Subject: Radio-controlled stretcher carrier for our field teams

Hello,

I run the equipment workshop of a field medical service. Our bearers carry casualties over the last kilometre of mud and broken ground, and they are worn out or exposed when they do. We want a battery-electric robot that carries the stretcher at walking pace. We will build and repair 30 a year ourselves, and aim to stay under 14,000 euros each in parts and shop hours.

Payload is 150 kg. Our stretchers are 2200 mm long, with round poles 34 to 38 mm thick, 540 mm apart and bare for the last 150 mm at each end. The poles should sit no higher than 500 mm. Bearers set one end down first, so half the payload on either end must not tip the robot, and braking must not shift the stretcher. On the way out it carries stores, so we need a flat bed with 500 x 1150 mm clear and lashing points.

It travels on a trailer bed of 1500 x 2300 mm and may weigh 260 kg empty. Loaded, it should:
- do at least 3.5 km/h
- climb and hold on 15 degrees
- press on the ground with less than 7 kPa
- ford 200 mm of water
- run 2.5 hours at an average of 900 W

Our chargers are for 48 V batteries. Rain and mud are normal.

The driver uses our 433 MHz handset and a 5.8 GHz picture, and must see forward over the casualty. A lost link must stop the robot. So must emergency stops to ISO 13850, one at the front and one on the left, where the attendant walks. If it dies in the field, we must be able to tow it out.

Regards,
Head of workshop

## Design

**Where the weight stands**

I budget 200 kg empty, but my tally of pieces comes nearer 230. So I size with the permitted 260 kg where weight hurts (410 kg loaded, 4020 N) and with 200 kg where it helps.

Four tyres with 150 x 150 mm patches would press with 45 kPa, so it needs tracks. A purpose-made track needs tooling that 30 robots cannot carry. I take a stock snowmobile belt, 380 wide and 2424 long. With 890 mm on the ground, two belts give 4020 / (2 x 0.89 x 0.38) = 5.9 kPa. A 300 mm belt would give 7.5.

A single central hull with the stretcher on top fails on height: a battery on the floor ends at 456 mm, and its terminals, a lid and the sag of the canvas come on top. I split the hull into two side boxes over the belts instead. The casualty lies in the 676 mm channel between them, with the poles at about 393 mm. Each box holds one battery, one motor and one controller, so the sides balance.

Bearers may put 75 kg (736 N) on the front cradles, at y 1765. If the front bogie's pivot at y 825 were the foremost support, 200 kg centred near y 650 would balance only 1960 x 175 / 940 = 365 N. So I add two wheels a track on a fixed axle at y 1005, which raises it to 1960 x 355 / 760 = 915 N. The centre of mass is an estimate until the first robot is weighed.

Behind that axle each track has two rocking bogies. Fixed wheels would be cheaper, but a stone would lift the whole side. The bogies swing 12 degrees each way on acetal bushes, centred by coil springs and stopped by rubber buffers. They have no vertical travel, so the jolts at walking pace must be measured; if they are too hard, the cradles need sprung mounts.

**Drive above the water**

A motor in line with the drive shaft would sit at z 150, under water at the 200 mm ford. I put it in the box at z 335 and come down by chain, outside the side wall. The bought unit is a 48 V, 1000 W brushless motor with a 10:1 planetary gearbox and a spring-applied brake. The 14 and 27 tooth sprockets make 19.3:1 in all.

- Speed: 3000 / 19.29 = 156 rpm. Nine teeth of 50.5 mm pitch make 1.18 m/s, or 4.2 km/h.
- Torque: 2.89 x 10 x 27/14 x 0.9 = 50 N m rated at each drive shaft, 95 peak.
- Climbing 15 degrees with 8 % rolling drag takes 1350 N, so 676 N x 0.0723 m = 49 N m a side.
- A skid turn at friction 0.55 meets 0.55 x 4020 x 0.89 / 4 = 492 N m. Over 770 mm between tracks, and with drag, that is 58 N m a side: above rated, below peak, for a few seconds.
- The brakes hold 5 x 10 x 27/14 = 96 N m each, or 2670 N at the belts, against 1040 N on the slope.

The drive shaft is 25 mm C45 in sealed UCF205 flange bearings. At peak the chain pulls 95 / 0.0547 = 1740 N, 45 mm outside the bearing's middle, which bends the shaft at 51 MPa. With the torque, its keyed 22 mm end sees 82 MPa, about 165 at the notch; C45 yields near 300. Slots under the motor's screws set the chain. An M10 bolt ties the lower part of the drive plate to the outer rail, so that the chain's pull does not swing it.

The toothed idler slides 45 mm forward to let the belt on. Two screws push it back, and its bearing bolts clamp it.

**A hull from flat stock**

At 30 a year, sawn tube, laser-cut sheet and MIG welding need no tooling, and your workshop can repair them. The frame is 2 mm wall S235 tube, and the box shells are 1.5 mm steel welded to it, with outer walls of 2 mm. Thicker shells would eat into the margin on mass. The lids are 1.5 mm aluminium.

If a whole track stands on one bogie, each of its rails takes 1.0 kN. A skid turn adds about 550 N sideways at each bogie station. Flanged hangers on the tunnel side take that side force, because the 2 mm outer skirt is flat and would bend.

The two 40 mm square cross tubes also carry the cables between the boxes, 48 V in one, 12 V and signals in the other. They drain through holes in their underside at z 230, which sets the fording depth. The bed is one 15 mm plywood board on the frame, with six eye bolts. It stops 3 mm short of the boxes, so that no finger reaches the belts from above.

The 600 road wheels a year are turned from nylon rod, and the track wheels are routed from nylon plate. I would look at a mould only if the numbers grew.

**Holding the stretcher**

The poles must be held near their ends, 2055 mm apart, while the hull is 1300 long. Lengthening the hull would cost mass and turning torque, so I use four aluminium outriggers, 8 mm thick. A 300 N sideways knock would bend the long front ones by about 19 mm at the tip, against 5 for the rear ones. The front pair therefore gets a 30 x 30 x 3 tube as a rib.

Each cradle has a rubber-lined seat, and a keeper whose cam wedges the pole into it. The brakes can stop a light robot at 2670 / 350 = 7.6 m/s², so each cradle must hold 150 x 7.6 / 4 = 285 N lengthwise. The cradle hangs on an upright pin and is locked by a dowel. Lifted by 5 mm, it folds aside when stores are loaded.

**Stops, sight and power**

Two 48 V, 30 Ah packs hold 2880 Wh; 2.5 hours at 900 W use 2250. The contactor and both brakes are fed through one contact of each stop button and then a relay. The buttons' second contacts and a watchdog hold that relay in. Either button, a stalled control program or a lost link therefore cuts the drives and sets the brakes. Both buttons stand at 690 mm in bought housings, because in the box walls they would sit at 440 and 345. The left one is on the camera mast, the front one on a tube welded to the front plate from frame to rim. The camera looks forward from a corner mast at 797 mm, 400 above the poles.

**Order of work**

The hull is welded and painted first. Each track unit is built on its inner rail: bogies, shafts, belt, then the outer rail. It is lifted from below until its collars seat in open notches, shimmed by 2 mm and bolted. Motor, chain and guard follow, then deck, outriggers, electrics and lids, and last the mast and both stops. For a new belt the track unit comes out the same way.

**Check against the request**

The changes that I call for from here on are not yet in the model that follows, and it must not be released for building without them.

- Trailer: met, 1312 mm over the guard screws and 2081 over the cradle brackets, on 1500 x 2300.
- Empty mass: met on the tally of about 230 kg against 260, without the foot below; to be weighed.
- Poles below 500 mm: met, tops at about 412.
- Bed: met, 546 mm between the collars of the eye bolts and 1300 long, against 500 x 1150.
- Half payload on one end: met by calculation on level ground, with 915 N against 736. The rear cradles lie only 405 mm behind the idler, so the front is the worse end. Nose down on 15 degrees the need is missed: with the centre of mass near z 230, an estimate, the robot balances only 1960 x (355 - 62) / (760 + 105) = 664 N. So a fold-down foot under the front tube must take the load; it adds some mass and a step before loading and unloading. Its reach on uneven ground, its lock and what keeps the robot from driving off on it have to be worked out.
- Stretcher held under braking: the grip of liner and cam is to be tested.
- Speed: met, 4.2 km/h against 3.5.
- 15 degrees: holding is met. Climbing at 410 kg takes 49 of the rated 50 N m at an assumed drag of 8 %; deeper mud draws on the peak torque, so the climb is to be tested. A skid turn on that slope comes close to peak torque, so drivers should turn on the level. If the climb overheats the motors, 12-tooth sprockets on them, with chains of 49 links, one of them cranked, give a sixth more torque at 3.6 km/h.
- Ground pressure: met as a mean, 5.9 kPa. The loaded robot's centre of mass lies about 120 mm ahead of the middle of the contact length, so the front end presses with roughly 11 kPa. If your 7 kPa holds there too, it is missed, and hull and load must sit further back on the belts, until the centre of mass has moved back by about 95 mm; please say.
- Fording: 230 mm by layout; seals to be tested, as are the boxes in rain.
- Running time: met with new packs, with 22 % left for cold and ageing; a run in frost is to be timed.
- 48 V charging: a socket is fitted on the front; its plug and the charging voltage of the LiFePO4 packs are to be checked against your chargers.
- Radio and picture: a 433 MHz receiver and a 5.8 GHz transmitter are fitted. Pairing with the handset and the view over a casualty are to be tested.
- Stops: met in place and height, front and left at 690 mm; conformity with the rest of ISO 13850 is to be assessed. It puts hand-operated stops 0.6 to 1.7 m above the ground. Brush may catch the front one's post, so it needs a deflector below the button.
- Lost link: the relay drops and the brakes set; to be tested.
- Towing: met, with two front lugs and a latching hand release on each brake, inside the boxes. All 4020 N on one lug make 4020 / (2 x 13 x 6) = 26 MPa beside its hole, against a yield of 235.
- Cost: not costed; quotes and shop hours must be added up against your 14,000 euros before release. The stock belts, bought gear motors and tool-free sheet work serve it.

Three weak spots remain. Only belt, seat liners and stretcher cushion the casualty. The canvas has 89 mm between poles and deck to sag into. The poles bend too, with only 53 mm below them to the eye bolts, and a heavy casualty may strike the deck on a jolt: the sag under 150 kg must be measured on jolts and the cradles raised by what is lacking, with 88 mm free below your 500, at the cost of a higher load and less view over it. The rails beside the belts come down to 42 mm above the ground, so stones will find them in deep ruts; replaceable skids under their idler ends have to be worked out.

design.py (build123d, millimetres) builds the pieces and their assembly, and ends with product, the parts list, where each made piece names the folder of its shop programs. Its other words: bodies: what moves as one, the first standing still; joins: how the copies of a body hold; joints: a tree, each at 0 in the pose drawn; stops: copies that meet at the end of a range; couples: gears, screws, belts and cables; rolls: how it runs on the floor; springs: their two ends; cables: drawn only; order: each copy with the way it comes from, and how far; show: about six seconds of the product at work; along: threaded on before the wire is fixed; slings: cloth or cord fast to two bodies; carries: the load of its use; yearly: how many are made in a year; spec: the ratings, loads, sizes and flows of such a product; drives: what moves each axis; tools: tool points with their payload. Part 1 of 4:

FILE: design.py
"""Tracked casualty evacuation robot: a welded hull with two side boxes, on two chain-driven snowmobile belts.

x runs to the right, y from the rear face to the front face, z up. s is the side (-1 left, 1 right),
e the edge of a track unit (-1 tunnel side, 1 outside), j the station along it.
"""
from itertools import product as every
from math import acos, atan2, cos, degrees, pi, radians, sin, tan

from build123d import *


SIDES = EDGES = (-1, 1)
PAIR = (0, 1)
THIN, SIDE_T, MEDIUM, PLATE_T, THICK, SPRING_T = 1.5, 2, 3, 4, 5, 8  # sheet gauges
CLEAR = {3: 3.4, 4: 4.5, 5: 5.5, 6: 6.6, 8: 9, 10: 11, 12: 13}
LEAD_IN, PILOT_PLAY = 0.5, 0.1
EDGE_BREAK = 0.3  # chamfer on the open edges of sheet pieces that are too long to tumble; it is cut but not drawn

# Hull
HALF_W, LENGTH = 600, 1300
WALL_X = 338
BOX_X = (WALL_X + HALF_W) / 2
INSIDE_X = HALF_W - SIDE_T
FRAME_Z, TUBE_H, TUBE_W, TUBE_WALL, TUBE_R = 230, 40, 20, 2, 3
TUBE_Z = FRAME_Z + TUBE_H / 2
FLOOR_Z = FRAME_Z + TUBE_H
BAY_Z = FLOOR_Z + THIN
WALL_TOP, CHANNEL_R = 493, 5
RIM_Z, RIM_W = WALL_TOP + THIN, 18
RIM_HOLES = tuple(every([k * (HALF_W - BOX_X - RIM_W / 2) for k in SIDES], (150, 650, 1150)))  # they hold the top frame on the router; the glued gasket closes them
CROSS_Y = (200, 620)  # signal conduit and power conduit
CONDUIT_D, GROMMET_BORE = 25, 20
DRAIN_D, DRAIN_AT = 6, (0, 13)  # under each cross tube, in the tunnel and beside the cables
SPANS = ((THIN + TUBE_W, CROSS_Y[0] - TUBE_H / 2), (CROSS_Y[0] + TUBE_H / 2, CROSS_Y[1] - TUBE_H / 2), (CROSS_Y[1] + TUBE_H / 2, LENGTH - THIN - TUBE_W))
SPAN_SCREWS = ((0,), (0,), (-240, 240))  # deck screws from each stringer's middle
LOBE_Z, LOBE_HALF, ARCH_Z, ARCH_R, SKIRT_R = 96, 65, 226, 170, 300
LOBE_BOLT, LOBE_BOLT_Z, LOBE_NOTCH, NOTCH_FLARE = 42, 120, 23, 3
SHIM, SHIM_T, COLLAR_D = (112, 28), 2, 22
HANGER_HALF, HANGER_FLANGE = 110, 20
VENT, VENT_Y, VENT_X, MEMBRANE_T = (106, 40), 1232, 428, 2
RIVET_NUT = {6: (9, 15), 10: (13, 18)}  # outside, length
WELD_NUT = {8: (14, 6.5, 10.5, 0.9), 10: (17, 8, 12.5, 1.15)}  # DIN 929: flats, height, hole for the collar, collar
TOW_Y, TOW_Z, TOW_T, TOW_HOLE, TOW_ROOT = 1270, 205, 6, 24, 100
DECK_GAP, DECK_T, SINK_M6 = 3, 15, 13.5
DECK_W = 2 * (WALL_X - DECK_GAP)  # no finger passes between deck and box to the belt below
DECK_Z = FLOOR_Z + DECK_T
EYE_X, EYE_Y = 283, (70, 690, 1230)
FLAP_W, FLAP_Z, FLAP_T, STRIP_H, FLAP_SCREW_Z, FLAP_PITCH = 424, 165, 4, 22, 249, 116

# Lids
LID_Z, LID_END, LIP_H, LID_GAP = 500, 1200, 15, 1
LID_HALF = (HALF_W - WALL_X) / 2 + LID_GAP + THIN
GASKET_T, GASKET_W, GASKET_SQUEEZE = 6, 10, 2  # soft EPDM foam of 5 kPa, drawn free; 140 N on each lid
HINGE_Y, HINGE_X, HINGE_Z, HINGE_L, HINGE_SCREW = (230, 970), WALL_X - 6, 481, 120, (46, -19)
LID_OPEN, LID_DIP = 90, -0.1  # it dips into its gasket as a latch passes centre
STAY_Y, STAY_X, STAY_Z, STAY_W, STAY_T = 620, 560, 460, 20, 1.5
LATCH_Y, LATCH_Z, LATCH_SCREW = (185, 915), 450, (17, -6)
LATCH_PIVOT, TRUNNION, HOOK_Y, EYE = 10, (-18, 7.5), 37, (11, 17)  # shut, the loop pulls 2.5 past the lever's centre
LATCH_OPEN, LOOP_EASED, LOOP_OPEN = 80, 58, 110
LIP_STUD_Z, LEAF_STUD, CATCH_STUD = LID_Z - 9, 20, 14

# Stretcher cradles
CRADLE_Y, CRADLE_PIN_X, CRADLE_Z = (-290, 1765), 368, 338
CRADLE_H, CRADLE_T, KNUCKLE, CRADLE_ROUND, PIN_HOLE = 108, 20, 16, 4, 8.2
SEAT, SEAT_R, SEAT_LEAN, HOOK_R, HOOK_TOP = (98, 58), 26, 5, 54, 74
POCKET, POCKET_AT, POCKET_R, POCKET_DEPTH = (38, 40), (45, 40), 8, 5
SEAM_R, SEAM_ARC, SEAM_W, SEAM_DEPTH = 41, (235, 130), 3, 0.8
LINER_T, LINER_W = 4, 18
KEEPER_AT, KEEPER_OPEN, KEEPER_PIN, KEEPER_PIN_HOLE = (62, 96), 90, (12, 270), 3.98  # pivot and stop pin (radius, angle)
KEEPER_CAM, PEG, PEG_D, PEG_L = ((41, -38), (38, -12), (35, 14)), (28, -8), 10, 30  # (radius, angle) from the pivot
KEEPER_BACK, WAVE_GAP = 11, 0.85  # the wave washer is 1.6 high when free
CRADLE_LIFT, CRADLE_FOLD, LOCK_U, LOCK_PIN, LOCK_HOLE = 5, 180, 26, (6, 16), 5.98  # a dowel in the lower ear locks it until it is lifted
LOCK_DEPTH, LOCK_PLAY = LOCK_PIN[1] - CRADLE_LIFT + 1, 0.3
BRACKET, BRACKET_BACK, BRACKET_EDGE, TONGUE = (-14, 45), 17, -13, (72, 7)
BRACKET_T, BRACKET_R = 6, 9  # a 5 mm fillet weld on each side holds its back to the outrigger
BRACKET_H, PIN_L = CRADLE_H + CRADLE_LIFT, 140
OUTRIGGER_T, OUTRIGGER_ROOT, OUTRIGGER_TOP, OUTRIGGER_TIP = 8, 120, 480, (CRADLE_Z + BRACKET_R, CRADLE_Z + BRACKET_H - BRACKET_R)
RIB, RIB_WALL, RIB_Y, RIB_MITRE = 30, 3, (1205, 1700), 45
BACKING_H, BACKING_L, BACKING_FLANGE = WALL_TOP - BAY_Z - THIN, 124, 22
BACKING_Z = WALL_TOP - BACKING_H / 2
OUTRIGGER_BOLTS = tuple(every((30, 95), (BACKING_Z - 65, BACKING_Z + 65)))

# Mast
MAST_X, MAST_Z, MAST_TOP = -532, 311, 777
MAST_Y = -PLATE_T - TUBE_H / 2
FOOT, FOOT_Z, FOOT_PITCH = 88, 353, 64
MAST_BACKING = (100, 18)
HEAD_Y, SMA_Y, CAMERA_SCREW_Y = (-80, 16), -69, 6
HEAD_Z = MAST_TOP + TUBE_H / 2
HEAD_TOP = MAST_TOP + TUBE_H
BASE_D, BASE_CORE, BASE_BORE, BASE_H, BASE_RIB, BASE_GROOVE, BASE_FLANK = 74, 60, 10.5, 50, 6, 16, 3
FERRULE_D, FERRULE_H, CONE_H, WHIP_TOP = 28, 87, 26, 2050
MAST_CABLES = {"whip": (5, (-5.8, 0, 3)), "video": (3, (0, 1, 6)), "camera": (5, (5.5, -1, 4)), "stop": (6.5, (0, -8, -5.6))}  # diameter and place
HOLDER_DEPTH, HOLDER_FACE, HOLDER_HOLE, SMA_HOLE = 20, 3, 4, 6.5

# Track units
TRACK_X, RAIL_OUT = 385, 213
RAIL_IN = RAIL_OUT - THICK
HANGER_X = TRACK_X - RAIL_OUT - SHIM_T
STRINGER_X = HANGER_X - MEDIUM - TUBE_W / 2
BELT_W, BELT_T, BELT_PITCH, BELT_LINKS, RIB_H = 380, 8, 50.5, 48, 16
CLIP_ROW, WINDOW_W, BAR_L, CLIP_T, NOSE_CLIP = 116, 26, 20, 1.2, 173
TRACK_TEETH, TRACK_WHEEL_T, TOOTH_TIP = 9, 20, 82
TRACK_R = round(TRACK_TEETH * BELT_PITCH / (2 * pi), 1)
BAR = (0.2 - BELT_T / 2, BELT_T / 2 - 0.8)
ROOT_R = TRACK_R + BAR[0]
RUN_Z = RIB_H + BELT_T
IDLER, DRIVE = (115, RUN_Z + TRACK_R - BELT_T / 2), (1090, 150)
SHAFTS = (IDLER, DRIVE)
SHAFT_D, SHAFT_HALF, SHAFT_FIT = 25, RAIL_IN - 1, 0.02
HUB_D, HUB_FLANGE, HUB_FLANGE_T, HUB_BOSS, HUB_PCD = 45, 90, 12, 12, 70
HUB_AT = CLIP_ROW - TRACK_WHEEL_T / 2
KEY, KEY_DEPTH, KEY_AT = (36, 8, 7), 4, HUB_AT - 2  # DIN 6885 A 8 x 7
SMALL_KEY, SMALL_KEY_DEPTH = (28, 6, 6), 3.5  # DIN 6885 A 6 x 6
UCF_SIDE, UCF_PITCH, UCF_FLANGE, UCF_BOSS, UCF_H, UCF_RING, UCF_SET = 95, 70, 14, 70, 27, 34, 31.5  # UCF205
TAKE_UP, TAKE_UP_SIDE, TAKE_UP_EAR = (-15, 45), 100, 28  # 40 forward lets the belt over the teeth
LUG_Y, LUG_T, LUG, TENSION_OUT, TENSION_L = 230, 12, (30, 30), 17, 100
RAIL_NOSE, RAIL_HALF, RAIL_LOW, RAIL_TOP = 50, 50, 72, 146
PIVOT_Y, PIVOT_Z, PIVOT_D, PIVOT_PLAY, BOGIE_SWING = (365, 825), 100, 20, 0.2, 12
PIVOT_TUBE_D, PIVOT_TUBE_BORE, PIVOT_TUBE_ROUGH, PIVOT_TUBE_L = 30, 24, 24.7, 409
BUSH_D, BUSH_L, BUSH_FLANGE, BUSH_PRESS = 25, 25, 3.2, 0.1  # pressing in takes half of the pivot's play
ROCKER_U, WHEEL_BASE = 35, 200
ROAD_D, ROAD_W, ROAD_U, ROAD_CHAMFER = 110, 36, 62, 3
ROAD_SINK = 1  # the wheels press 1 into the rubber
ROAD_Z = RUN_Z + ROAD_D / 2 - ROAD_SINK
NOSE, NOSE_U, NOSE_FOOT = (1005, ROAD_Z), 138, 22  # a fixed axle ahead of the bogies bears a load on the front cradles
ROAD_BEARING, RING_D, ROAD_RIB_D = (20, 47, 14), 28.6, 40  # 6204-2RS
ROAD_HOLES, ROAD_HOLE_D, ROAD_HOLE_PCD = 6, 16, 78
SPACER_L, SPACER_BORE = ROAD_W - 2 * ROAD_BEARING[2], 20.5
NOSE_SLEEVE_L = RAIL_IN - NOSE_U - ROAD_W
AXLE_D, AXLE_THREAD = 25, 22
CAP_D, CAP_T, CAP_STEP, CAP_BORE, SLEEVE_D = 50, 3, 2, 12.5, 27
SPRING_U, SPRING_Y, SPRING_D, SPRING_WIRE, SPRING_COILS, SPRING_FREE = 177, 45, 32, 3.5, 5, 64
BUFFER_D, BUFFER_H = 20, 20
SEAT_Z = PIVOT_Z - PIVOT_TUBE_D / 2
SHELF_Z = round(PIVOT_Z + (SPRING_Y + BUFFER_D / 2) * sin(radians(BOGIE_SWING)) + (SEAT_Z + BUFFER_H - PIVOT_Z) * cos(radians(BOGIE_SWING)) + BUFFER_H, 1)
SPRING_PLATE = (40, 126)

MOTOR = (DRIVE[0], 335)
MOTOR_D, MOTOR_L, MOTOR_PITCH, MOTOR_PILOT = 120, 180, 68, 50
CHAIN_ADJUST = (-2, 6)  # the motor's travel in its slots; a new chain is taut at 0.5
MOTOR_SLOT, MOTOR_TRAVEL = (MOTOR[0], MOTOR[1] + sum(CHAIN_ADJUST) / 2), CHAIN_ADJUST[1] - CHAIN_ADJUST[0]
BRAKE_D, BRAKE_L = 85, 36
CHAIN_PITCH, CHAIN_LINKS, ROLLER_D, CHAIN_INNER, CHAIN_X = 12.7, 50, 7.77, 6.35, 622  # size 420
MOTOR_TEETH, WHEEL_TEETH, CHAIN_WHEEL_T, MOTOR_WASHER = 14, 27, 5, 2.5
STUB_D, CHAIN_HUB_X, CHAIN_HUB_L, CHAIN_HUB_D, CHAIN_HUB_FLANGE, CHAIN_PCD = 22, 607.5, 32, 40, 80, 62
PLATE_X = HALF_W + PLATE_T
GUARD_X, GUARD_NOSE = 652, 68.5  # with the plate's rim, its ramp and nose lie 19 behind the belt's ribs
GUARD_EDGES = ((270, 95), (303, GUARD_NOSE), (346, GUARD_NOSE), (45, 220), (90, 235), (135, 211), (180, 105), (225, 127))  # which way each faces, and how far from the drive shaft
PLATE_TOP, PLATE_RIM = 415, 4.5
PLATE_BOLTS = ((1010, 250), (1010, 335), (1172, 285), (1172, 345))
TIE, TAB_W, TAB_ROOT_R, TAB_HOLE = (1022, 172), 36, 6, 12  # a bolt ties the drive plate to the outer rail, through a tab of the side plate
SKID_W, SKID_NOSE = 46, 25
POSTS, POST_D = ((1157, 192), (1157, 240)), 12
POST_L = GUARD_X - THIN - PLATE_X
GUARD_LIP, GUARD_SLIDE, GUARD_HOOK_Z = 13, 5, (110, 290)

# Electrics. Places are (x from the box's middle, y).
BATTERY, BATTERY_Y, PAD_T, STRAP_W, STRAP_T, STRAP_X = (200, 300, 180), 410, 3, 30, 2, 65
BATTERY_Z = BAY_Z + THIN + PAD_T
BATTERY_TOP = BATTERY_Z + BATTERY[2]
POLE = (28, 125)
TRAY_L, TRAY_H = 376, 25
TRAY_STUDS = tuple(every((-STRAP_X, STRAP_X), (BATTERY_Y - 174, BATTERY_Y + 174)))
CONTROLLER, CONTROLLER_Y, CONTROLLER_EAR = (200, 100, 50), 945, (80, 59)
CONTROLLER_STUDS = tuple(every((-CONTROLLER_EAR[0], CONTROLLER_EAR[0]), (CONTROLLER_Y - CONTROLLER_EAR[1], CONTROLLER_Y + CONTROLLER_EAR[1])))
CONTROLLER_POLES = {"+": (70, -30), "-": (-70, -30), "U": (-30, 30), "V": (-10, 30), "W": (10, 30)}
CONTROLLER_SOCKETS = {"hall": (30, 30), "signal": (-25, -30)}
SWITCH_PANEL, SWITCH_Y = (200, 200), 765
SWITCH_STUDS = tuple(every((-88, 88), (SWITCH_Y - 88, SWITCH_Y + 88)))
SWITCH_Z = BAY_Z + MEDIUM
SWITCHGEAR = {"Contactor": ((55, -25), (0, 38)), "Converter": ((-45, 30), (0, 46)), "Fuse holder": ((-35, -60), (34, 0)), "Precharge resistor": ((50, 55), (32, 0))}  # place, ear
EAR_T, CHARGE_FUSE = 3, (-30, 720)
CHARGE_STUDS = tuple((CHARGE_FUSE[0] + k * SWITCHGEAR["Fuse holder"][1][0], CHARGE_FUSE[1]) for k in SIDES)
RADIO_PANEL, RADIO_Y = (210, 150), 100
RADIO_STUDS = tuple(every((-95, 95), (RADIO_Y - 65, RADIO_Y + 65)))
STANDOFF_H = 10
BOARD, BOARD_AT, BOARD_T = (130, 100), (22, 0), 1.6
BOARD_HOLES, BOARD_HOLE_D = tuple(every((5 - BOARD[0] / 2, 0, BOARD[0] / 2 - 5), (5 - BOARD[1] / 2, BOARD[1] / 2 - 5))), 3.2
BOARD_PLUGS = {"supply": (-47, 42), "right stop": (-31, 42), "left stop": (-13, 41), "contactor": (15, 42), "right brake": (31, 42), "left brake": (47, 42),
               "right drive": (57, 6), "left drive": (57, -24), "receiver": (-57, -24), "video": (-57, 20), "left fan": (-57, 4)}
RADIOS, RADIO, RADIO_EAR = {"Receiver": (-72, -26), "Video transmitter": (-72, 22)}, (36, 30, 12), 22
RADIO_SCREWS = tuple((BOARD_AT[0] + x, BOARD_AT[1] + y) for x, y in BOARD_HOLES) + tuple((x + k * RADIO_EAR, y) for x, y in RADIOS.values() for k in SIDES)
FLOOR_STUDS = {-1: TRAY_STUDS + CONTROLLER_STUDS + RADIO_STUDS, 1: TRAY_STUDS + CONTROLLER_STUDS + SWITCH_STUDS}
STOP_X, MAIN_X, PANEL_Z, PANEL_HOLE, ISOLATOR_POLE = 400, 550, 440, 22.5, 13
STOP_Z, STOP_BOX, STOP_EAR, STOP_POST_TOP = 690, (68, 58), 43, 750  # ISO 13850 wants the buttons at 600 or more; housing's side and depth
SHROUD_D, SHROUD_H = 64, 34
FAN, FAN_PITCH, FAN_BORE, FAN_X, OUTLET_Y, AIR_Z = (92, 92, 25), 82.5, 88, 490, 980, 345  # each fan blows on its motor; the air leaves by the inner wall
COVER, COVER_EAR, MAT = (100, 100, 10), 3, (94, 8)
# Each lead's height along the inner wall, where it leaves that wall and, if it crosses to the right box, its place in the conduit
SIGNAL_WAYS = {"supply": (330, 730, -2, -6, 243), "contactor": (370, 690, -6, 1.5, 249), "right drive": (382, 860, 5, -3.6, 236), "right brake": (420, 1020, -2, 6, 243),
               "right stop": (PANEL_Z, 1130, 5, 3.6, 236), "left drive": (398, 860), "left brake": (420, 1020), "left fan": (PANEL_Z, 1130)}
LEAD_D = {"supply": 6, "stop": 6.5, "brake": 6, "contactor": 5, "drive": 5, "fan": 5}  # the first three carry the brakes' current, in cores of 1.25 mm2
MOUNT_H, INNER_MOUNTS, OUTER_MOUNTS, OUTER_Z = 8, (300, 600, 900), (800, 1000), 470

LOW = (Align.CENTER, Align.CENTER, Align.MIN)
HIGH = (Align.CENTER, Align.CENTER, Align.MAX)
X, Y, Z = Vector(1, 0, 0), Vector(0, 1, 0), Vector(0, 0, 1)


# ---------------------------------------------------------------- sketch helpers

def holes(points, d):
    with Locations(*points):
        Circle(d / 2, mode=Mode.SUBTRACT)


def square(pitch, about=(0, 0)):
    return [(about[0] + a * pitch / 2, about[1] + b * pitch / 2) for a, b in every(SIDES, SIDES)]


def block(x, y, z, mode=Mode.ADD):
    """A box between three pairs of coordinates."""
    with Locations((min(x), min(y), min(z))):
        Box(abs(x[1] - x[0]), abs(y[1] - y[0]), abs(z[1] - z[0]), align=Align.MIN, mode=mode)


def rod(d, z0, z1, at=(0, 0), mode=Mode.ADD):
    with Locations((*at, min(z0, z1))):
        Cylinder(d / 2, abs(z1 - z0), align=LOW, mode=mode)


def half_section(*points):
    """The outline (radius, z) of a turned piece."""
    with BuildSketch(Plane.XZ) as section:
        with BuildLine():
            Polyline(*points, close=True)
        make_face()
    return section.sketch


def folded(plane, points, t, r):
    """The section of a strip t thick whose middle follows the points, bent with inside radius r."""
    path = [Vector(p) for p in points]
    ways = [(b - a).normalized() for a, b in zip(path, path[1:])]
    lefts = [Vector(-w.Y, w.X) * (t / 2) for w in ways]
    shifts = [lefts[0], *((a + b) / (1 + a.dot(b) / a.dot(a)) for a, b in zip(lefts, lefts[1:])), lefts[-1]]
    with BuildSketch(plane) as section:
        with BuildLine():
            Polyline(*[p + n for p, n in zip(path, shifts)], *[p - n for p, n in zip(path[::-1], shifts[::-1])], close=True)
        make_face()
        for p, n, a, b in zip(path[1:], shifts[1:], ways, ways[1:]):
            inward = n if a.cross(b).Z > 0 else -n
            fillet(section.vertices().sort_by_distance(p + inward)[0], r)
            fillet(section.vertices().sort_by_distance(p - inward)[0], r + t)
    return section.sketch


def flange(a, b, height, t, lip=0):
    """Bends a flange down from the edge a to b of a sheet whose top lies on z = 0; the sheet lies left of the edge. A lip turns back under it."""
    a, b = Vector(a), Vector(b)
    way = (b - a).normalized()
    plane = Plane(origin=b, x_dir=(way.Y, -way.X, 0), z_dir=-way)
    end = [(1.5 * t, t / 2 - height), (2 * t - lip, t / 2 - height)] if lip else [(1.5 * t, -height)]
    extrude(folded(plane, [(-t, -t / 2), (1.5 * t, -t / 2), *end], t, t), amount=(b - a).length, dir=-way)


def tube_section(plane, w, h):
    with BuildSketch(plane) as section:
        RectangleRounded(w, h, TUBE_R)
        RectangleRounded(w - 2 * TUBE_WALL, h - 2 * TUBE_WALL, TUBE_R - TUBE_WALL, mode=Mode.SUBTRACT)
    return section.sketch


def polar(r, angle):
    return Vector(r * cos(radians(angle)), r * sin(radians(angle)))


def runs(wheels):
    """For a belt that goes anticlockwise round wheels (centre, radius, teeth): the outward direction of each straight run."""
    steps = [(Vector(b) - Vector(a), r - q) for (a, r, _), (b, q, _) in zip(wheels, wheels[1:] + wheels[:1])]
    return [degrees(atan2(d.Y, d.X) - acos(less / d.length)) % 360 for d, less in steps]


def belt_face(wheels, out):
    """All that lies inside the pitch line moved out by so much."""
    normals = runs(wheels)
    with BuildSketch() as face:
        with BuildLine():
            for k, (centre, r, _) in enumerate(wheels):
                following, q, _ = wheels[(k + 1) % len(wheels)]
                CenterArc(centre, r + out, normals[k - 1], (normals[k] - normals[k - 1]) % 360)
                Line(Vector(centre) + polar(r + out, normals[k]), Vector(following) + polar(q + out, normals[k]))
        make_face()
    return face.sketch


def links(wheels, pitch, count, angle):
    """Each link's point, outward direction and wheel (None on a run); one link lies on the first wheel at that angle."""
    normals, legs = runs(wheels), []
    for k, (centre, r, teeth) in enumerate(wheels):
        following, q, _ = wheels[(k + 1) % len(wheels)]
        wrap = (normals[k] - normals[k - 1]) % 360
        start, end = Vector(centre) + polar(r, normals[k]), Vector(following) + polar(q, normals[k])
        legs += [(wrap * teeth / 360, k, normals[k - 1], wrap), ((end - start).length / pitch, None, start, end)]
    total, found = sum(leg[0] for leg in legs), []
    for n in range(count):
        along, k = ((angle - normals[-1]) % 360 * wheels[0][2] / 360 + n * total / count) % total, 0
        while along > legs[k][0]:
            along, k = along - legs[k][0], k + 1
        span, wheel, a, b = legs[k]
        if wheel is None:
            found.append((a + (b - a) * (along / span), normals[k // 2], None))
        else:
            found.append((Vector(wheels[wheel][0]) + polar(wheels[wheel][1], a + b * along / span), a + b * along / span, wheel))
    return found


def middle_link(found, wheel):
    angles = sorted(angle for _, angle, on in found if on == wheel)
    return angles[len(angles) // 2]


def chain_radius(teeth):
    return CHAIN_PITCH / 2 / sin(pi / teeth)


NOSE_R = (ROAD_D + BELT_T) / 2 - ROAD_SINK
BELT_WHEELS = [(IDLER, TRACK_R, TRACK_TEETH), (NOSE, NOSE_R, 2 * pi * NOSE_R / BELT_PITCH), (DRIVE, TRACK_R, TRACK_TEETH)]
BELT_RODS = links(BELT_WHEELS, BELT_PITCH, BELT_LINKS, NOSE_CLIP)
SHAFT_TURN = tuple(middle_link(BELT_RODS, wheel) + 180 / TRACK_TEETH for wheel in (0, 2))
CHAIN_WHEELS = [(DRIVE, chain_radius(WHEEL_TEETH), WHEEL_TEETH), (MOTOR, chain_radius(MOTOR_TEETH), MOTOR_TEETH)]
CHAIN_PINS = links(CHAIN_WHEELS, CHAIN_PITCH, CHAIN_LINKS, 272 + SHAFT_TURN[1] % (360 / WHEEL_TEETH))
MOTOR_TURN = middle_link(CHAIN_PINS, 1)


# ---------------------------------------------------------------- hull

def flap_screws():
    return [(k - 1.5) * FLAP_PITCH for k in range(4)]


def make_front_tube():
    with BuildPart() as tube:
        extrude(tube_section(Plane.YZ, TUBE_W, TUBE_H), amount=INSIDE_X, both=True)
    return tube.part


def make_rear_tube():
    with BuildPart() as tube:
        add(make_front_tube())
        with Locations(*[Plane.XZ.offset(TUBE_W / 2).shift_origin((s * TRACK_X + x, -TUBE_W / 2, FLAP_SCREW_Z - TUBE_Z)) for s in SIDES for x in flap_screws()]):
            Cylinder(RIVET_NUT[6][0] / 2, 2 * TUBE_WALL, align=HIGH, mode=Mode.SUBTRACT)
    return tube.part


def make_cross_tube():
    with BuildPart() as tube:
        extrude(tube_section(Plane.YZ, TUBE_H, TUBE_H), amount=INSIDE_X, both=True)
        for s in SIDES:
            rod(CONDUIT_D, 0, TUBE_H, (s * BOX_X, 0), Mode.SUBTRACT)
        rod(DRAIN_D, 0, -TUBE_H, DRAIN_AT, Mode.SUBTRACT)
    return tube.part


def stringer(k):
    with BuildPart() as tube:
        extrude(tube_section(Plane.YZ, TUBE_W, TUBE_H), amount=(SPANS[k][1] - SPANS[k][0]) / 2, both=True)
        for x in SPAN_SCREWS[k]:
            rod(RIVET_NUT[6][0], 0, TUBE_H, (x, 0), Mode.SUBTRACT)
    return tube.part


def make_rear_stringer():
    return stringer(0)


def make_middle_stringer():
    return stringer(1)


def make_front_stringer():
    return stringer(2)


def lobe_holes(y):
    """Two bolt holes for a track rail, and the flared notch in which its pilot collar seats."""
    holes([(y + k * LOBE_BOLT, LOBE_BOLT_Z) for k in SIDES], CLEAR[10])
    r, seat = LOBE_NOTCH / 2, PIVOT_Z + (COLLAR_D - LOBE_NOTCH) / 2
    holes([(y, seat)], LOBE_NOTCH)
    Polygon((y - r, seat), (y - r - NOTCH_FLARE, LOBE_Z), (y + r + NOTCH_FLARE, LOBE_Z), (y + r, seat), align=None, mode=Mode.SUBTRACT)


def make_hanger():
    """Its flanges stand under the stringer, and take the side force of a skid turn."""
    top, low, high = FLOOR_Z - 10, Vector(LOBE_HALF, LOBE_Z), Vector(HANGER_HALF, FRAME_Z)
    start = low + (high - low) * 0.15
    with BuildPart() as hanger:
        with BuildSketch() as outline:
            Polygon((-low.X, low.Y), low, high, (high.X, top), (-high.X, top), (-high.X, high.Y), align=None)
            fillet(outline.vertices().group_by(Axis.Y)[0], 12)
            lobe_holes(0)
            with Locations((0, 182)):
                RectangleRounded(116, 66, 20, mode=Mode.SUBTRACT)
        extrude(amount=-MEDIUM)
        flange(start, high, HANGER_FLANGE, MEDIUM)
        flange((-high.X, high.Y), (-start.X, start.Y), HANGER_FLANGE, MEDIUM)
    return hanger.part


def make_tow_lug():
    """It is welded under a front stringer, and takes a shackle."""
    r = FRAME_Z - TOW_Z
    with BuildPart() as lug:
        with BuildSketch() as outline:
            Polygon((TOW_Y - TOW_ROOT, FRAME_Z), (TOW_Y - TOW_ROOT, FRAME_Z - 6), (TOW_Y - 10, TOW_Z - r), (TOW_Y + r, TOW_Z - r), (TOW_Y + r, FRAME_Z), align=None)
            fillet(outline.vertices().group_by(Axis.Y)[0], 20)
            holes([(TOW_Y, TOW_Z)], TOW_HOLE)
        extrude(amount=TOW_T / 2, both=True)
    return lug.part


def make_outrigger_backing():
    """Inside the wall, from the end plate at x = 0; it is welded to floor and rim, and takes a knock on the outrigger."""
    t = MEDIUM
    with BuildPart() as backing:
        extrude(folded(Plane.XZ, [(0, t / 2), (BACKING_L - t / 2, t / 2), (BACKING_L - t / 2, BACKING_FLANGE)], t, t), amount=BACKING_H / 2, both=True)
        with BuildSketch():
            with Locations(*[(y - THIN, z - BACKING_Z) for y, z in OUTRIGGER_BOLTS]):
                Circle(WELD_NUT[8][2] / 2)
            with Locations((BACKING_L / 2 - 4, 0)):
                RectangleRounded(80, 84, 15)
        extrude(amount=t, mode=Mode.SUBTRACT)
    return backing.part


def make_mast_backing():
    """A channel inside the rear plate, from floor to rim; the foot's middle is its origin."""
    t, (width, height) = MEDIUM, MAST_BACKING
    side = (width - t) / 2
    with BuildPart() as backing:
        extrude(folded(Plane.XZ.offset(FOOT_Z - BAY_Z), [(-side, height), (-side, t / 2), (side, t / 2), (side, height)], t, t), amount=WALL_TOP - BAY_Z, dir=(0, 1, 0))
        with BuildSketch():
            with Locations(*square(FOOT_PITCH)):
                Circle(WELD_NUT[8][2] / 2)
            Circle(CONDUIT_D / 2)
            with Locations((0, 90)):
                RectangleRounded(56, 70, 12)
        extrude(amount=t, mode=Mode.SUBTRACT)
    return backing.part


def make_side_plate():
    (a, b), rear, front = PIVOT_Y, THIN, LENGTH - THIN
    with BuildPart() as plate:
        with BuildSketch() as outline:
            with BuildLine():
                Polyline((b + LOBE_HALF + ARCH_R, FRAME_Z), (front, FRAME_Z), (front, WALL_TOP), (rear, WALL_TOP), (rear, FRAME_Z), (RAIL_NOSE, FRAME_Z))
                RadiusArc((RAIL_NOSE, FRAME_Z), (a - LOBE_HALF, LOBE_Z), SKIRT_R)
                Line((a - LOBE_HALF, LOBE_Z), (a + LOBE_HALF, LOBE_Z))
                ThreePointArc((a + LOBE_HALF, LOBE_Z), ((a + b) / 2, ARCH_Z), (b - LOBE_HALF, LOBE_Z))
                Line((b - LOBE_HALF, LOBE_Z), (b + LOBE_HALF, LOBE_Z))
                RadiusArc((b + LOBE_HALF, LOBE_Z), (b + LOBE_HALF + ARCH_R, FRAME_Z), ARCH_R + 5)
            make_face()
            fillet(outline.vertices().group_by(Axis.Y)[0], 12)
            for y in PIVOT_Y:
                lobe_holes(y)
            SlotCenterPoint((TIE[0], FRAME_Z), TIE, TAB_W)  # the tab behind the drive plate
            fillet(outline.vertices().sort_by_distance((TIE[0], FRAME_Z))[:2], TAB_ROOT_R)
            holes([TIE], TAB_HOLE)
            with Locations(MOTOR_SLOT):  # the motor goes in from outside
                SlotCenterToCenter(MOTOR_TRAVEL, MOTOR_D + 3, rotation=90, mode=Mode.SUBTRACT)
            holes(PLATE_BOLTS, WELD_NUT[8][2])
            holes([(y + k * LATCH_SCREW[0], LATCH_Z + LATCH_SCREW[1]) for y in LATCH_Y for k in SIDES], CLINCH[4][0])
            holes([(STAY_Y, STAY_Z)], 5)  # the stay's flush stud
        extrude(amount=SIDE_T)
    return plate.part


def outrigger_bolts():
    return [(LENGTH - y if j else y, z) for j in PAIR for y, z in OUTRIGGER_BOLTS]


def hinge_screws():
    return [(y + k * HINGE_SCREW[0], HINGE_Z + HINGE_SCREW[1]) for y in HINGE_Y for k in SIDES]


def tub(s):
    """Floor and inner wall of a side box."""
    with BuildPart() as sheet:
        middle = [(s * (WALL_X + THIN / 2), WALL_TOP), (s * (WALL_X + THIN / 2), FLOOR_Z + THIN / 2), (s * INSIDE_X, FLOOR_Z + THIN / 2)]
        extrude(folded(Plane.XZ.offset(-THIN), middle, THIN, THIN), amount=LENGTH - 2 * THIN, dir=(0, 1, 0))
        with BuildSketch(Plane.XY.offset(BAY_Z)):
            with Locations(*[(s * BOX_X + x, y) for x, y in FLOOR_STUDS[s]]):
                Circle(6 / 2)
            with Locations(*[(s * BOX_X, y) for y in CROSS_Y]):
                Circle(CONDUIT_D / 2)
            if s < 0:
                with Locations(*[(x - BOX_X, y) for x, y in CHARGE_STUDS]):
                    Circle(5 / 2)
        extrude(amount=-THIN, mode=Mode.SUBTRACT)
        with BuildSketch(Plane.YZ.offset(s * WALL_X)):
            with Locations(*outrigger_bolts()):
                Circle(CLEAR[8] / 2)
            with Locations(*hinge_screws()):
                Circle(CLINCH[5][0] / 2)
            with Locations((OUTLET_Y, AIR_Z)):
                Circle(FAN_BORE / 2)
                with Locations(*square(FAN_PITCH)):
                    Circle(CLINCH[4][0] / 2)
        extrude(amount=s * THIN, mode=Mode.SUBTRACT)
    return sheet.part


def make_left_tub():
    return tub(-1)


def make_right_tub():
    return tub(1)


def end_outline():
    half = [(HALF_W, FRAME_Z), (HALF_W, WALL_TOP), (WALL_X, WALL_TOP), (WALL_X, FLOOR_Z)]
    with BuildSketch() as outline:
        Polygon(*half, *[(-x, z) for x, z in half[::-1]], align=None)
        fillet(outline.vertices().group_by(Axis.Y)[1], CHANNEL_R)
    return outline.sketch


def make_rear_plate():
    with BuildPart() as plate:
        with BuildSketch():
            add(end_outline())
            holes([(s * TRACK_X + x, FLAP_SCREW_Z) for s in SIDES for x in flap_screws()], RIVET_NUT[6][0] + 0.5)
            holes(square(FOOT_PITCH, (MAST_X, FOOT_Z)), CLEAR[8])
            holes([(MAST_X, FOOT_Z)], CONDUIT_D)
        extrude(amount=THIN)
    return plate.part


def make_front_plate():
    with BuildPart() as plate:
        with BuildSketch():
            add(end_outline())
            holes([(x, PANEL_Z) for x in (-MAIN_X, MAIN_X)], PANEL_HOLE)
            holes([(STOP_X, PANEL_Z)], CONDUIT_D)
            for s in SIDES:
                holes([(s * FAN_X, AIR_Z)], FAN_BORE)
                holes(square(FAN_PITCH, (s * FAN_X, AIR_Z)), CLEAR[4])
        extrude(amount=THIN)
    return plate.part


def make_top_frame():
    """The rim under the lid, and the fixed top over the box's front end with its vent."""
    with BuildPart() as frame:
        with BuildSketch():
            Rectangle(HALF_W - WALL_X, LENGTH, align=(Align.CENTER, Align.MIN))
            with Locations((0, LID_END / 2)):
                RectangleRounded(HALF_W - WALL_X - 2 * RIM_W, LID_END - 2 * RIM_W, 10, mode=Mode.SUBTRACT)
            with Locations((VENT_X - BOX_X, VENT_Y)):
                RectangleRounded(*VENT, 4, mode=Mode.SUBTRACT)
            holes(RIM_HOLES, CLEAR[4])
        extrude(amount=THIN)
    return frame.part


def make_vent_membrane():
    with BuildPart() as pad:
        with BuildSketch():
            RectangleRounded(VENT[0] + 24, VENT[1] + 24, 6)
        extrude(amount=MEMBRANE_T)
    return pad.part


def deck_screws():
    return [(s * STRINGER_X, sum(span) / 2 + y) for s in SIDES for span, screws in zip(SPANS, SPAN_SCREWS) for y in screws]


def deck_eyes():
    return [(s * EYE_X, y) for s in SIDES for y in EYE_Y]


def make_deck():
    """Its ends are cut back to clear the outriggers."""
    wide, narrow, step = DECK_W / 2, DECK_W / 2 - OUTRIGGER_T, OUTRIGGER_ROOT + DECK_GAP
    rear = [(narrow, 0), (narrow, step), (wide, step + OUTRIGGER_T)]
    half = rear + [(x, LENGTH - y) for x, y in rear[::-1]]
    with BuildPart() as deck:
        with BuildSketch() as outline:
            Polygon(*half, *[(-x, y) for x, y in half[::-1]], align=None)
            fillet(outline.vertices(), 7)
            holes(deck_eyes(), CLEAR[8])
        extrude(amount=-DECK_T)
        with Locations(*deck_screws()):
            CounterSinkHole(CLEAR[6] / 2, SINK_M6 / 2, counter_sink_angle=90)
    return deck.part


def make_flap():
    with BuildPart() as flap:
        with BuildSketch():
            with Locations((0, STRIP_H / 2)):
                RectangleRounded(FLAP_W, FLAP_SCREW_Z + STRIP_H / 2 - FLAP_Z, 2, align=(Align.CENTER, Align.MAX))
            holes([(x, 0) for x in flap_screws()], CLEAR[6])
        extrude(amount=FLAP_T)
    return flap.part


def make_flap_strip():
    with BuildPart() as strip:
        with BuildSketch():
            RectangleRounded(FLAP_W, STRIP_H, 2)
            holes([(x, 0) for x in flap_screws()], CLEAR[6])
        extrude(amount=MEDIUM)
    return strip.part


# ---------------------------------------------------------------- lids

def lip_studs():
    """(y, edge) of the studs for the hinges on the inner lip and the catches on the outer one."""
    return [(y + k * apart, e) for ys, apart, e in ((HINGE_Y, LEAF_STUD, -1), (LATCH_Y, CATCH_STUD, 1)) for y in ys for k in SIDES]


def make_right_lid():
    half, rear, relief = LID_HALF - 2 * THIN, THIN - LID_GAP, 0.5
    with BuildPart() as lid:
        block((-half, half), (rear, LID_END), (-THIN, 0))
        flange((half, rear + relief), (half, LID_END), LIP_H, THIN)
        flange((-half, LID_END), (-half, rear + relief), LIP_H, THIN)
        flange((relief - half, rear), (half - relief, rear), LIP_H, THIN)
        rod(5, -THIN, 0, (STAY_X - BOX_X, STAY_Y), Mode.SUBTRACT)  # the stay's flush stud
        with Locations(*[(e * LID_HALF, y, LIP_STUD_Z - LID_Z) for y, e in lip_studs()]):
            Cylinder(4 / 2, 4 * THIN, rotation=(0, 90, 0), mode=Mode.SUBTRACT)
    return lid.part


def make_left_lid():
    with BuildPart() as lid:
        mirror(make_right_lid(), about=Plane.YZ)
    return lid.part


def make_lid_stay():
    """A webbing strap that hangs in the box, and is taut when the lid stands open."""
    top, wall, down, r, tail = LID_Z - THIN - STAY_T / 2, INSIDE_X - STAY_T / 2, STAY_X - 15, 5, 12
    hinge_at = Vector(HINGE_X, HINGE_Z)
    taut = (hinge_at + (Vector(STAY_X, top) - hinge_at).rotate(Axis.Z, LID_OPEN) - Vector(wall, STAY_Z)).length
    low = round((STAY_X - down + top + wall - down + STAY_Z - 3 * (2 - pi / 2) * (r + STAY_T / 2) - taut) / 2, 1)
    with BuildPart() as stay:
        extrude(folded(Plane.XZ, [(STAY_X + tail, top), (down, top), (down, low), (wall, low), (wall, STAY_Z + tail)], STAY_T, r), amount=STAY_W / 2, both=True)
        with Locations((STAY_X, 0, top), Location((wall, 0, STAY_Z), (0, 90, 0))):
            Cylinder(CLEAR[5] / 2, 2 * STAY_T, mode=Mode.SUBTRACT)
    return stay.part


def make_lid_gasket():
    with BuildPart() as gasket:
        with BuildSketch():
            w, l = HALF_W - WALL_X - 6, LID_END - 6
            RectangleRounded(w, l, 4)
            RectangleRounded(w - 2 * GASKET_W, l - 2 * GASKET_W, 12, mode=Mode.SUBTRACT)
        extrude(amount=GASKET_T)
    return gasket.part


def make_wall_leaf():
    """The hinge's axis is x, y points up and z into the channel."""
    back, half = HINGE_X - WALL_X, HINGE_L / 2
    with BuildPart() as leaf:
        block((-half, half), (-28, -4.5), (back, back + THIN))
        for k in SIDES:
            with Locations(Plane.YZ.offset(k * half * 0.75)):
                Cylinder(4, half / 2)
            block((k * half / 2, k * half), (-6, -1), (back, 0))
            rod(CLEAR[5], back, back + THIN, (k * HINGE_SCREW[0], HINGE_SCREW[1]), Mode.SUBTRACT)
        Cylinder(2, HINGE_L, rotation=(0, 90, 0))
    return leaf.part


def make_lid_leaf():
    back, half = HINGE_X - WALL_X + LID_GAP + THIN, HINGE_L / 2
    with BuildPart() as leaf:
        block((-half, half), (5, 16), (back, back + THIN))
        block((0.1 - half / 2, half / 2 - 0.1), (0, 6), (back, back + THIN))
        Cylinder(4, half - 0.2, rotation=(0, 90, 0))
        Cylinder(2, half, rotation=(0, 90, 0), mode=Mode.SUBTRACT)
        for k in SIDES:
            rod(CLEAR[4], back, back + THIN, (k * LEAF_STUD, LIP_STUD_Z - HINGE_Z), Mode.SUBTRACT)
    return leaf.part


def make_latch_base():
    """The toggle latch lies on z = 0, y points up."""
    with BuildPart() as base:
        with BuildSketch():
            with Locations((0, LATCH_SCREW[1])):
                RectangleRounded(46, 28, 4)
            holes([(k * LATCH_SCREW[0], LATCH_SCREW[1]) for k in SIDES], CLEAR[4])
        extrude(amount=THIN)
        for k in SIDES:
            block((k * 10.6, k * 12), (-4.5, 4.5), (0, LATCH_PIVOT))
            with Locations(Plane.YZ.offset(k * 11.3).shift_origin((k * 11.3, 0, LATCH_PIVOT))):
                Cylinder(4.5, 1.4)
                with Locations((0, 0, -k * 1.2)):
                    Cylinder(1.95, 1.8)
    return base.part


def make_latch_lever():
    """Two cheeks carry the loop's trunnion."""
    with BuildPart() as lever:
        with BuildSketch(Plane.YZ):
            Polygon((0, LATCH_PIVOT + 4), (-36, 11), (-36, 6), (-24, 2.5), (-14, 2.5), (0, LATCH_PIVOT - 4), align=None)
            with Locations((0, LATCH_PIVOT)):
                Circle(4)
            holes([(0, LATCH_PIVOT), TRUNNION], 4)
        extrude(amount=10.5, both=True)
        block((-9, 9), (-28, 5), (0, 15), Mode.SUBTRACT)
    return lever.part


def make_latch_grip():
    with BuildPart() as grip:
        with BuildSketch(Plane.YZ) as section:
            Polygon((-36, 11), (-45, 11.5), (-54, 17), (-57, 13), (-47, 6.5), (-36, 6), align=None)
            fillet(section.vertices().sort_by(Axis.X)[:2], 2)
        extrude(amount=11, both=True)
    return grip.part


def make_latch_loop():
    """An eye on a threaded rod, which screws through the trunnion to set the draw."""
    y, z = TRUNNION
    with BuildPart() as loop:
        with BuildSketch(Plane.XY.offset(z)):
            with Locations((0, HOOK_Y - EYE[1] / 2)):
                RectangleRounded(EYE[0] + 6, EYE[1] + 6, 5)
                RectangleRounded(*EYE, 2, mode=Mode.SUBTRACT)
        extrude(amount=1.5, both=True)
        with Locations((0, y, z)):
            Cylinder(3, 17.6, rotation=(0, 90, 0))
            Cylinder(1.95, 21, rotation=(0, 90, 0))
            Cylinder(2, HOOK_Y - EYE[1] - 2 - y, rotation=(-90, 0, 0), align=LOW)
    return loop.part


def make_latch_catch():
    """A hook for the loop, on the lid's lip."""
    y, lip, z = LIP_STUD_Z - LATCH_Z, LID_GAP + THIN, TRUNNION[1]
    with BuildPart() as catch:
        with BuildSketch(Plane.XY.offset(lip)):
            with Locations((0, y)):
                RectangleRounded(2 * CATCH_STUD + 10, 12, 3)
            holes([(k * CATCH_STUD, y) for k in SIDES], CLEAR[4])
        extrude(amount=THIN)
        with BuildSketch(Plane.YZ):
            Polygon((HOOK_Y, lip), (HOOK_Y, z + 2.5), (HOOK_Y + 2.5, z + 4), (HOOK_Y + 2.5, z + 5.5), (HOOK_Y - 2, z + 4), (HOOK_Y - 2, lip), align=None)
        extrude(amount=3, both=True)
    return catch.part


# ---------------------------------------------------------------- stretcher cradles

def outrigger(reach):
    """The box's end face is at x = 0, the tip toward +x."""
    with BuildPart() as plate:
        with BuildSketch() as outline:
            Polygon((-OUTRIGGER_ROOT, FLOOR_Z + CHANNEL_R), (0, FLOOR_Z + CHANNEL_R), (reach, OUTRIGGER_TIP[0]), (reach, OUTRIGGER_TIP[1]), (0, OUTRIGGER_TOP), (-OUTRIGGER_ROOT, OUTRIGGER_TOP), align=None)
            fillet(outline.vertices().group_by(Axis.X)[0], 15)
            holes([(-y, z) for y, z in OUTRIGGER_BOLTS], CLEAR[8])
        extrude(amount=OUTRIGGER_T)
    return plate.part


def make_rear_outrigger():
    return outrigger(-CRADLE_Y[0] - BRACKET_BACK - BRACKET_T)


def make_front_outrigger():
    return outrigger(CRADLE_Y[1] - LENGTH - BRACKET_BACK - BRACKET_T)


def make_outrigger_rib():
    """A square tube along x with sloped ends; its long face, toward -y, is welded to a front outrigger."""
    half, slope = (RIB_Y[1] - RIB_Y[0]) / 2, RIB / 2 * tan(radians(RIB_MITRE))
    with BuildPart() as rib:
        with BuildSketch():
            Polygon((-half - slope, -RIB / 2), (half + slope, -RIB / 2), (half - slope, RIB / 2), (slope - half, RIB / 2), align=None)
        extrude(amount=RIB / 2, both=True)
        Box(LENGTH, RIB - 2 * RIB_WALL, RIB - 2 * RIB_WALL, mode=Mode.SUBTRACT)
    return rib.part


def make_cradle_bracket():
    """Its pin stands on the z axis, and its back toward +y; each ear runs on over the cradle as a tongue."""
    back, ear, (tip, edge) = BRACKET_BACK + BRACKET_T / 2, (BRACKET_H + BRACKET_T) / 2, TONGUE
    with BuildPart() as bracket:
        extrude(folded(Plane.YZ.offset(BRACKET[0]), [(0, ear), (back, ear), (back, -ear), (0, -ear)], BRACKET_T, BRACKET_R), amount=BRACKET[1] - BRACKET[0], dir=(1, 0, 0))
        with BuildSketch(Plane.XY.offset(ear), Plane.XY.offset(-ear)) as ears_:
            Polygon((BRACKET[0], BRACKET_EDGE), (tip, BRACKET_EDGE), (tip, edge), (BRACKET[0], edge), align=None)
            fillet(ears_.vertices().sort_by_distance((BRACKET[0], edge))[1:], CRADLE_ROUND)
        extrude(amount=BRACKET_T / 2, both=True)
        Cylinder(PIN_HOLE / 2, 2 * CRADLE_H, mode=Mode.SUBTRACT)
        rod(LOCK_PIN[0] + LOCK_PLAY, -CRADLE_H, CRADLE_H, (LOCK_U, 0), Mode.SUBTRACT)
    return bracket.part

def cradle_outline():
    """The pin runs up the y axis; the lined seat takes a stretcher's handle of 34 to 38 mm."""
    (u, w), heel = SEAT, CRADLE_T / 2
    throat = Vector(SEAT) + polar(SEAT_R, 180 - SEAT_LEAN)
    brow = (throat.X + (CRADLE_H - throat.Y) * tan(radians(SEAT_LEAN)), CRADLE_H)
    with BuildSketch() as outline:
        with BuildLine():
            Polyline((u, w - HOOK_R), (30, 0), (-heel, 0), (-heel, KNUCKLE), (heel, KNUCKLE), (heel, CRADLE_H - KNUCKLE), (-heel, CRADLE_H - KNUCKLE), (-heel, CRADLE_H), brow, throat)
            CenterArc(SEAT, SEAT_R, 180 - SEAT_LEAN, 180 + SEAT_LEAN)
            Polyline((u + SEAT_R, w), (u + SEAT_R + 4, HOOK_TOP + 2), (u + HOOK_R + 1, HOOK_TOP - 2), (u + HOOK_R, w))
            CenterArc(SEAT, HOOK_R, 270, 90)
        make_face()
        for corner, r in (((heel, KNUCKLE), 6), ((heel, CRADLE_H - KNUCKLE), 6), (brow, 5), ((u + SEAT_R + 4, HOOK_TOP + 2), 6), ((u + HOOK_R + 1, HOOK_TOP - 2), 6)):
            fillet(outline.vertices().sort_by_distance(Vector(corner))[0], r)
        fillet(outline.vertices().group_by(Axis.X)[0], CRADLE_ROUND + 1)
    return outline.sketch


KEEPER_STOP, PEG_AT = Vector(KEEPER_AT) + polar(*KEEPER_PIN), Vector(KEEPER_AT) + polar(*PEG)


def seam_line():
    with BuildLine() as seam:
        CenterArc(SEAT, SEAM_R, *SEAM_ARC)
    return seam.edge()


def make_cradle():
    with BuildPart() as cradle:
        extrude(cradle_outline(), amount=CRADLE_T / 2, both=True)
        fillet([edge for face in cradle.faces().filter_by(Axis.Z) for edge in face.edges()], CRADLE_ROUND)
        for k in SIDES:
            with BuildSketch(Plane.XY.offset(k * CRADLE_T / 2)):
                with Locations(POCKET_AT):
                    RectangleRounded(*POCKET, POCKET_R)
            extrude(amount=-k * POCKET_DEPTH, mode=Mode.SUBTRACT)
            with BuildSketch(Plane.XY.offset(k * CRADLE_T / 2)):
                SlotArc(seam_line(), SEAM_W)
            extrude(amount=-k * SEAM_DEPTH, mode=Mode.SUBTRACT)
        with Locations(POCKET_AT):
            Hole(CLEAR[6] / 2)
        with Locations(KEEPER_STOP):
            Hole(KEEPER_PIN_HOLE / 2)
        with Locations(*[frame((*KEEPER_AT, k * CRADLE_T / 2), k * Z) for k in SIDES]):
            CounterSinkHole(CLEAR[6] / 2, SINK_M6 / 2, counter_sink_angle=90)
        Cylinder(PIN_HOLE / 2, 3 * CRADLE_H, rotation=(90, 0, 0), mode=Mode.SUBTRACT)
        with Locations((LOCK_U, 0)):
            Cylinder(LOCK_HOLE / 2, LOCK_DEPTH, rotation=(-90, 0, 0), align=LOW, mode=Mode.SUBTRACT)
    return cradle.part


def make_seat_liner():
    """A rubber strip, glued into the seat: it grips the handle lengthwise."""
    with BuildPart() as liner:
        with BuildSketch():
            Circle(SEAT_R)
            Circle(SEAT_R - LINER_T, mode=Mode.SUBTRACT)
            Rectangle(2 * SEAT_R, SEAT_R, align=(Align.CENTER, Align.MIN), mode=Mode.SUBTRACT)
        extrude(amount=LINER_W / 2, both=True)
    return liner.part


def make_keeper():
    """Swung down, it clears the throat. Swung up, its cam wedges the handle into the liner at 10 degrees, and a handle that lifts only draws it tighter."""
    cam, back, top = [Vector(KEEPER_AT) + polar(*point) for point in KEEPER_CAM], KEEPER_AT[0] - KEEPER_BACK, KEEPER_AT[1] + KEEPER_BACK
    with BuildLine() as way:
        CenterArc(KEEPER_AT, KEEPER_PIN[0], KEEPER_PIN[1] + 0.5, KEEPER_OPEN - 1)
    with BuildPart() as keeper:
        with BuildSketch() as outline:
            with BuildLine():
                ThreePointArc(*cam)
                Polyline(cam[2], (88, top), (back, top), (back, 76), (76, 76), cam[0])
            make_face()
            fillet(outline.vertices().group_by(Axis.X)[0], KEEPER_BACK - 1)
            for corner in (cam[0], cam[2]):
                fillet(outline.vertices().sort_by_distance(corner)[0], CRADLE_ROUND)
            holes([KEEPER_AT], 6.3)
            holes([PEG_AT], PEG_D + 0.2)
            SlotArc(way.edge(), 4.3, mode=Mode.SUBTRACT)
        extrude(amount=PLATE_T)
    return keeper.part


def make_keeper_peg():
    """The thumb works the keeper by it; its foot is plug-welded."""
    with BuildPart() as peg:
        Cylinder(PEG_D / 2, PEG_L, align=LOW)
        chamfer(peg.edges().group_by(Axis.Z)[-1], 1)
    return peg.part


# ---------------------------------------------------------------- mast

def make_mast():
    with BuildPart() as mast:
        extrude(tube_section(Plane.XY, TUBE_H, TUBE_H), amount=MAST_TOP - MAST_Z)
        with Locations((0, 0, FOOT_Z - MAST_Z)):  # cable way
            Cylinder(CONDUIT_D / 2, TUBE_H, rotation=(-90, 0, 0), align=LOW, mode=Mode.SUBTRACT)
        stop_seat(frame((-TUBE_H / 2, MAST_CABLES["stop"][1][1], STOP_Z - MAST_Z), -X))
    return mast.part


def stop_seat(place):
    """Drills a tube's wall for a stop's lead and its two rivet nuts."""
    for d, y in ((CLEAR[12], 0), *[(RIVET_NUT[6][0], k * STOP_EAR) for k in SIDES]):
        with Locations(place * Pos(0, y)):
            Cylinder(d / 2, 2 * TUBE_WALL, align=HIGH, mode=Mode.SUBTRACT)


def make_stop_post():
    """It is welded to the front plate, from the front tube up to the rim; its open foot drains it."""
    with BuildPart() as post:
        extrude(tube_section(Plane.XY, TUBE_H, TUBE_H), amount=STOP_POST_TOP - FRAME_Z)
        with Locations((0, 0, PANEL_Z - FRAME_Z)):  # cable way
            Cylinder(CONDUIT_D / 2, TUBE_H, rotation=(90, 0, 0), align=LOW, mode=Mode.SUBTRACT)
        stop_seat(frame((0, TUBE_H / 2, STOP_Z - FRAME_Z), Y))
    return post.part


def make_post_cap():
    with BuildPart() as cap:
        with BuildSketch():
            RectangleRounded(TUBE_H, TUBE_H, TUBE_R)
        extrude(amount=SIDE_T)
    return cap.part


def make_mast_foot():
    with BuildPart() as foot:
        with BuildSketch():
            RectangleRounded(FOOT, FOOT, 4)
            holes(square(FOOT_PITCH), CLEAR[8])
            holes([(0, 0)], CONDUIT_D)
        extrude(amount=PLATE_T)
    return foot.part


def make_mast_head():
    with BuildPart() as head:
        extrude(tube_section(Plane.XZ.offset(-HEAD_Y[0]), TUBE_H, TUBE_H), amount=HEAD_Y[1] - HEAD_Y[0], dir=(0, 1, 0))
        rod(RIVET_NUT[10][0], 0, TUBE_H, (0, MAST_Y), Mode.SUBTRACT)
        rod(SMA_HOLE, 0, TUBE_H, (0, SMA_Y), Mode.SUBTRACT)
        rod(CONDUIT_D, 0, -TUBE_H, (0, MAST_Y), Mode.SUBTRACT)
        rod(HOLDER_HOLE, 0, -TUBE_H, (0, CAMERA_SCREW_Y), Mode.SUBTRACT)
    return head.part


def make_antenna_base():
    with BuildPart() as base:
        Cylinder(BASE_D / 2, BASE_H, align=LOW)
        for k in PAIR:
            z = BASE_RIB + k * (BASE_RIB + BASE_GROOVE)
            revolve(half_section((BASE_D / 2, z), (BASE_CORE / 2, z + BASE_FLANK), (BASE_CORE / 2, z + BASE_GROOVE - BASE_FLANK), (BASE_D / 2, z + BASE_GROOVE)), Axis.Z, mode=Mode.SUBTRACT)
        Hole(BASE_BORE / 2)
    return base.part


def make_whip_antenna():
    top, cone = WHIP_TOP - HEAD_TOP - BASE_H, FERRULE_H + CONE_H
    with BuildPart() as whip:
        revolve(half_section((0, 0), (FERRULE_D / 2, 0), (FERRULE_D / 2, FERRULE_H), (6, cone), (7.5, cone + 20), (6, top - 4), (3, top), (0, top)), Axis.Z)
        rod(10, -BASE_H - 15, 0)
    return whip.part


def make_video_antenna():
    with BuildPart() as antenna:
        extrude(hexagon(8), amount=10)
        rod(5, 10, 22)
        with Locations(Pos(0, 0, 20) * Rot(0, -4, 0)):
            Cylinder(1.75, 145, align=LOW)
            with Locations((0, 0, 148)):
                Sphere(9.5)
        rod(6.35, 0, 7, mode=Mode.SUBTRACT)
    return antenna.part


def make_antenna_jack():  # SMA bulkhead
    with BuildPart() as jack:
        extrude(hexagon(9.5), amount=-3)
        rod(6, -3, -9)
        rod(6.35, 0, 8)
    return jack.part


def make_camera_holder():
    """A plug for the mast head's front mouth; its face lies on z = 0."""
    with BuildPart() as holder:
        with BuildSketch():
            RectangleRounded(TUBE_H, TUBE_H, TUBE_R)
        extrude(amount=HOLDER_FACE)
        with BuildSketch(Plane.XY.offset(HOLDER_FACE)):
            RectangleRounded(TUBE_H - 2 * TUBE_WALL - 0.4, TUBE_H - 2 * TUBE_WALL - 0.4, 2)
        extrude(amount=HOLDER_DEPTH)
        chamfer(holder.edges().group_by(Axis.Z)[-1], 1)
        block((-9.8, 9.8), (-9.8, 9.8), (HOLDER_FACE, HOLDER_FACE + HOLDER_DEPTH), Mode.SUBTRACT)
        Hole(12.5 / 2)
        with Locations((0, 0, HOLDER_FACE + HEAD_Y[1] - CAMERA_SCREW_Y)):
            Cylinder(2.7 / 2, TUBE_H, rotation=(90, 0, 0), align=LOW, mode=Mode.SUBTRACT)
    return holder.part


def make_camera():
    with BuildPart() as camera:
        Box(19, 19, 16, align=LOW)
        rod(12, 0, -12)
    return camera.part


# ---------------------------------------------------------------- track units

def make_rail():
    (iy, iz), (dy, dz), (ny, nz), h = IDLER, DRIVE, NOSE, RAIL_HALF
    with BuildPart() as rail:
        with BuildSketch() as outline:
            Polygon((RAIL_NOSE, iz - h), (LUG_Y - 10, iz - h), (LUG_Y + 40, RAIL_LOW), (PIVOT_Y[1] + 110, RAIL_LOW), (ny - 15, nz - NOSE_FOOT), (ny + 15, nz - NOSE_FOOT), (dy - 20, dz - h),
                    (dy + h, dz - h), (dy + h, dz + h), (dy - h, dz + h), (PIVOT_Y[1] + 80, RAIL_TOP), (RAIL_NOSE, RAIL_TOP), align=None)
            fillet(outline.vertices(), 18)
            with Locations(*[(iy + sum(TAKE_UP) / 2, iz + k * UCF_PITCH / 2) for k in SIDES]):
                SlotCenterToCenter(UCF_PITCH + TAKE_UP[1] - TAKE_UP[0], CLEAR[10], mode=Mode.SUBTRACT)
            holes(square(UCF_PITCH, DRIVE), CLEAR[10])
            holes([DRIVE], SHAFT_D + 5)
            holes([(y + k * LOBE_BOLT, LOBE_BOLT_Z) for y in PIVOT_Y for k in SIDES] + [TIE], WELD_NUT[10][2])
            holes([(y, PIVOT_Z) for y in PIVOT_Y] + [NOSE], 10.5)
            with Locations((sum(PIVOT_Y) / 2, (RAIL_LOW + RAIL_TOP) / 2)):
                SlotOverall(290, 34, mode=Mode.SUBTRACT)
            SlotCenterPoint((972, 124), (1005, 134), 40, mode=Mode.SUBTRACT)
        extrude(amount=THICK)
    return rail.part


def make_rail_shim():
    """It fills the play that lets the track unit in between skirt and hanger, and drops on to the pilot collar."""
    with BuildPart() as shim:
        with BuildSketch():
            RectangleRounded(*SHIM, 3)
            holes([(k * LOBE_BOLT, 0) for k in SIDES], CLEAR[10])
            holes([(0, PIVOT_Z - LOBE_BOLT_Z)], COLLAR_D + 0.4)
        extrude(amount=SHIM_T)
    return shim.part


def make_pilot_collar():
    with BuildPart() as collar:
        Cylinder(COLLAR_D / 2, THICK, align=LOW)
        Hole(10.2 / 2)
    return collar.part


def make_nut_plate():
    """It lies on a flange bearing, round its boss, with four weld nuts: no spanner has to reach inside the belt."""
    with BuildPart() as plate:
        with BuildSketch():
            RectangleRounded(UCF_SIDE, UCF_SIDE, (UCF_SIDE - UCF_PITCH) / 2)
            holes(square(UCF_PITCH), WELD_NUT[10][2])
            holes([(0, 0)], UCF_BOSS + 1)
        extrude(amount=MEDIUM)
    return plate.part
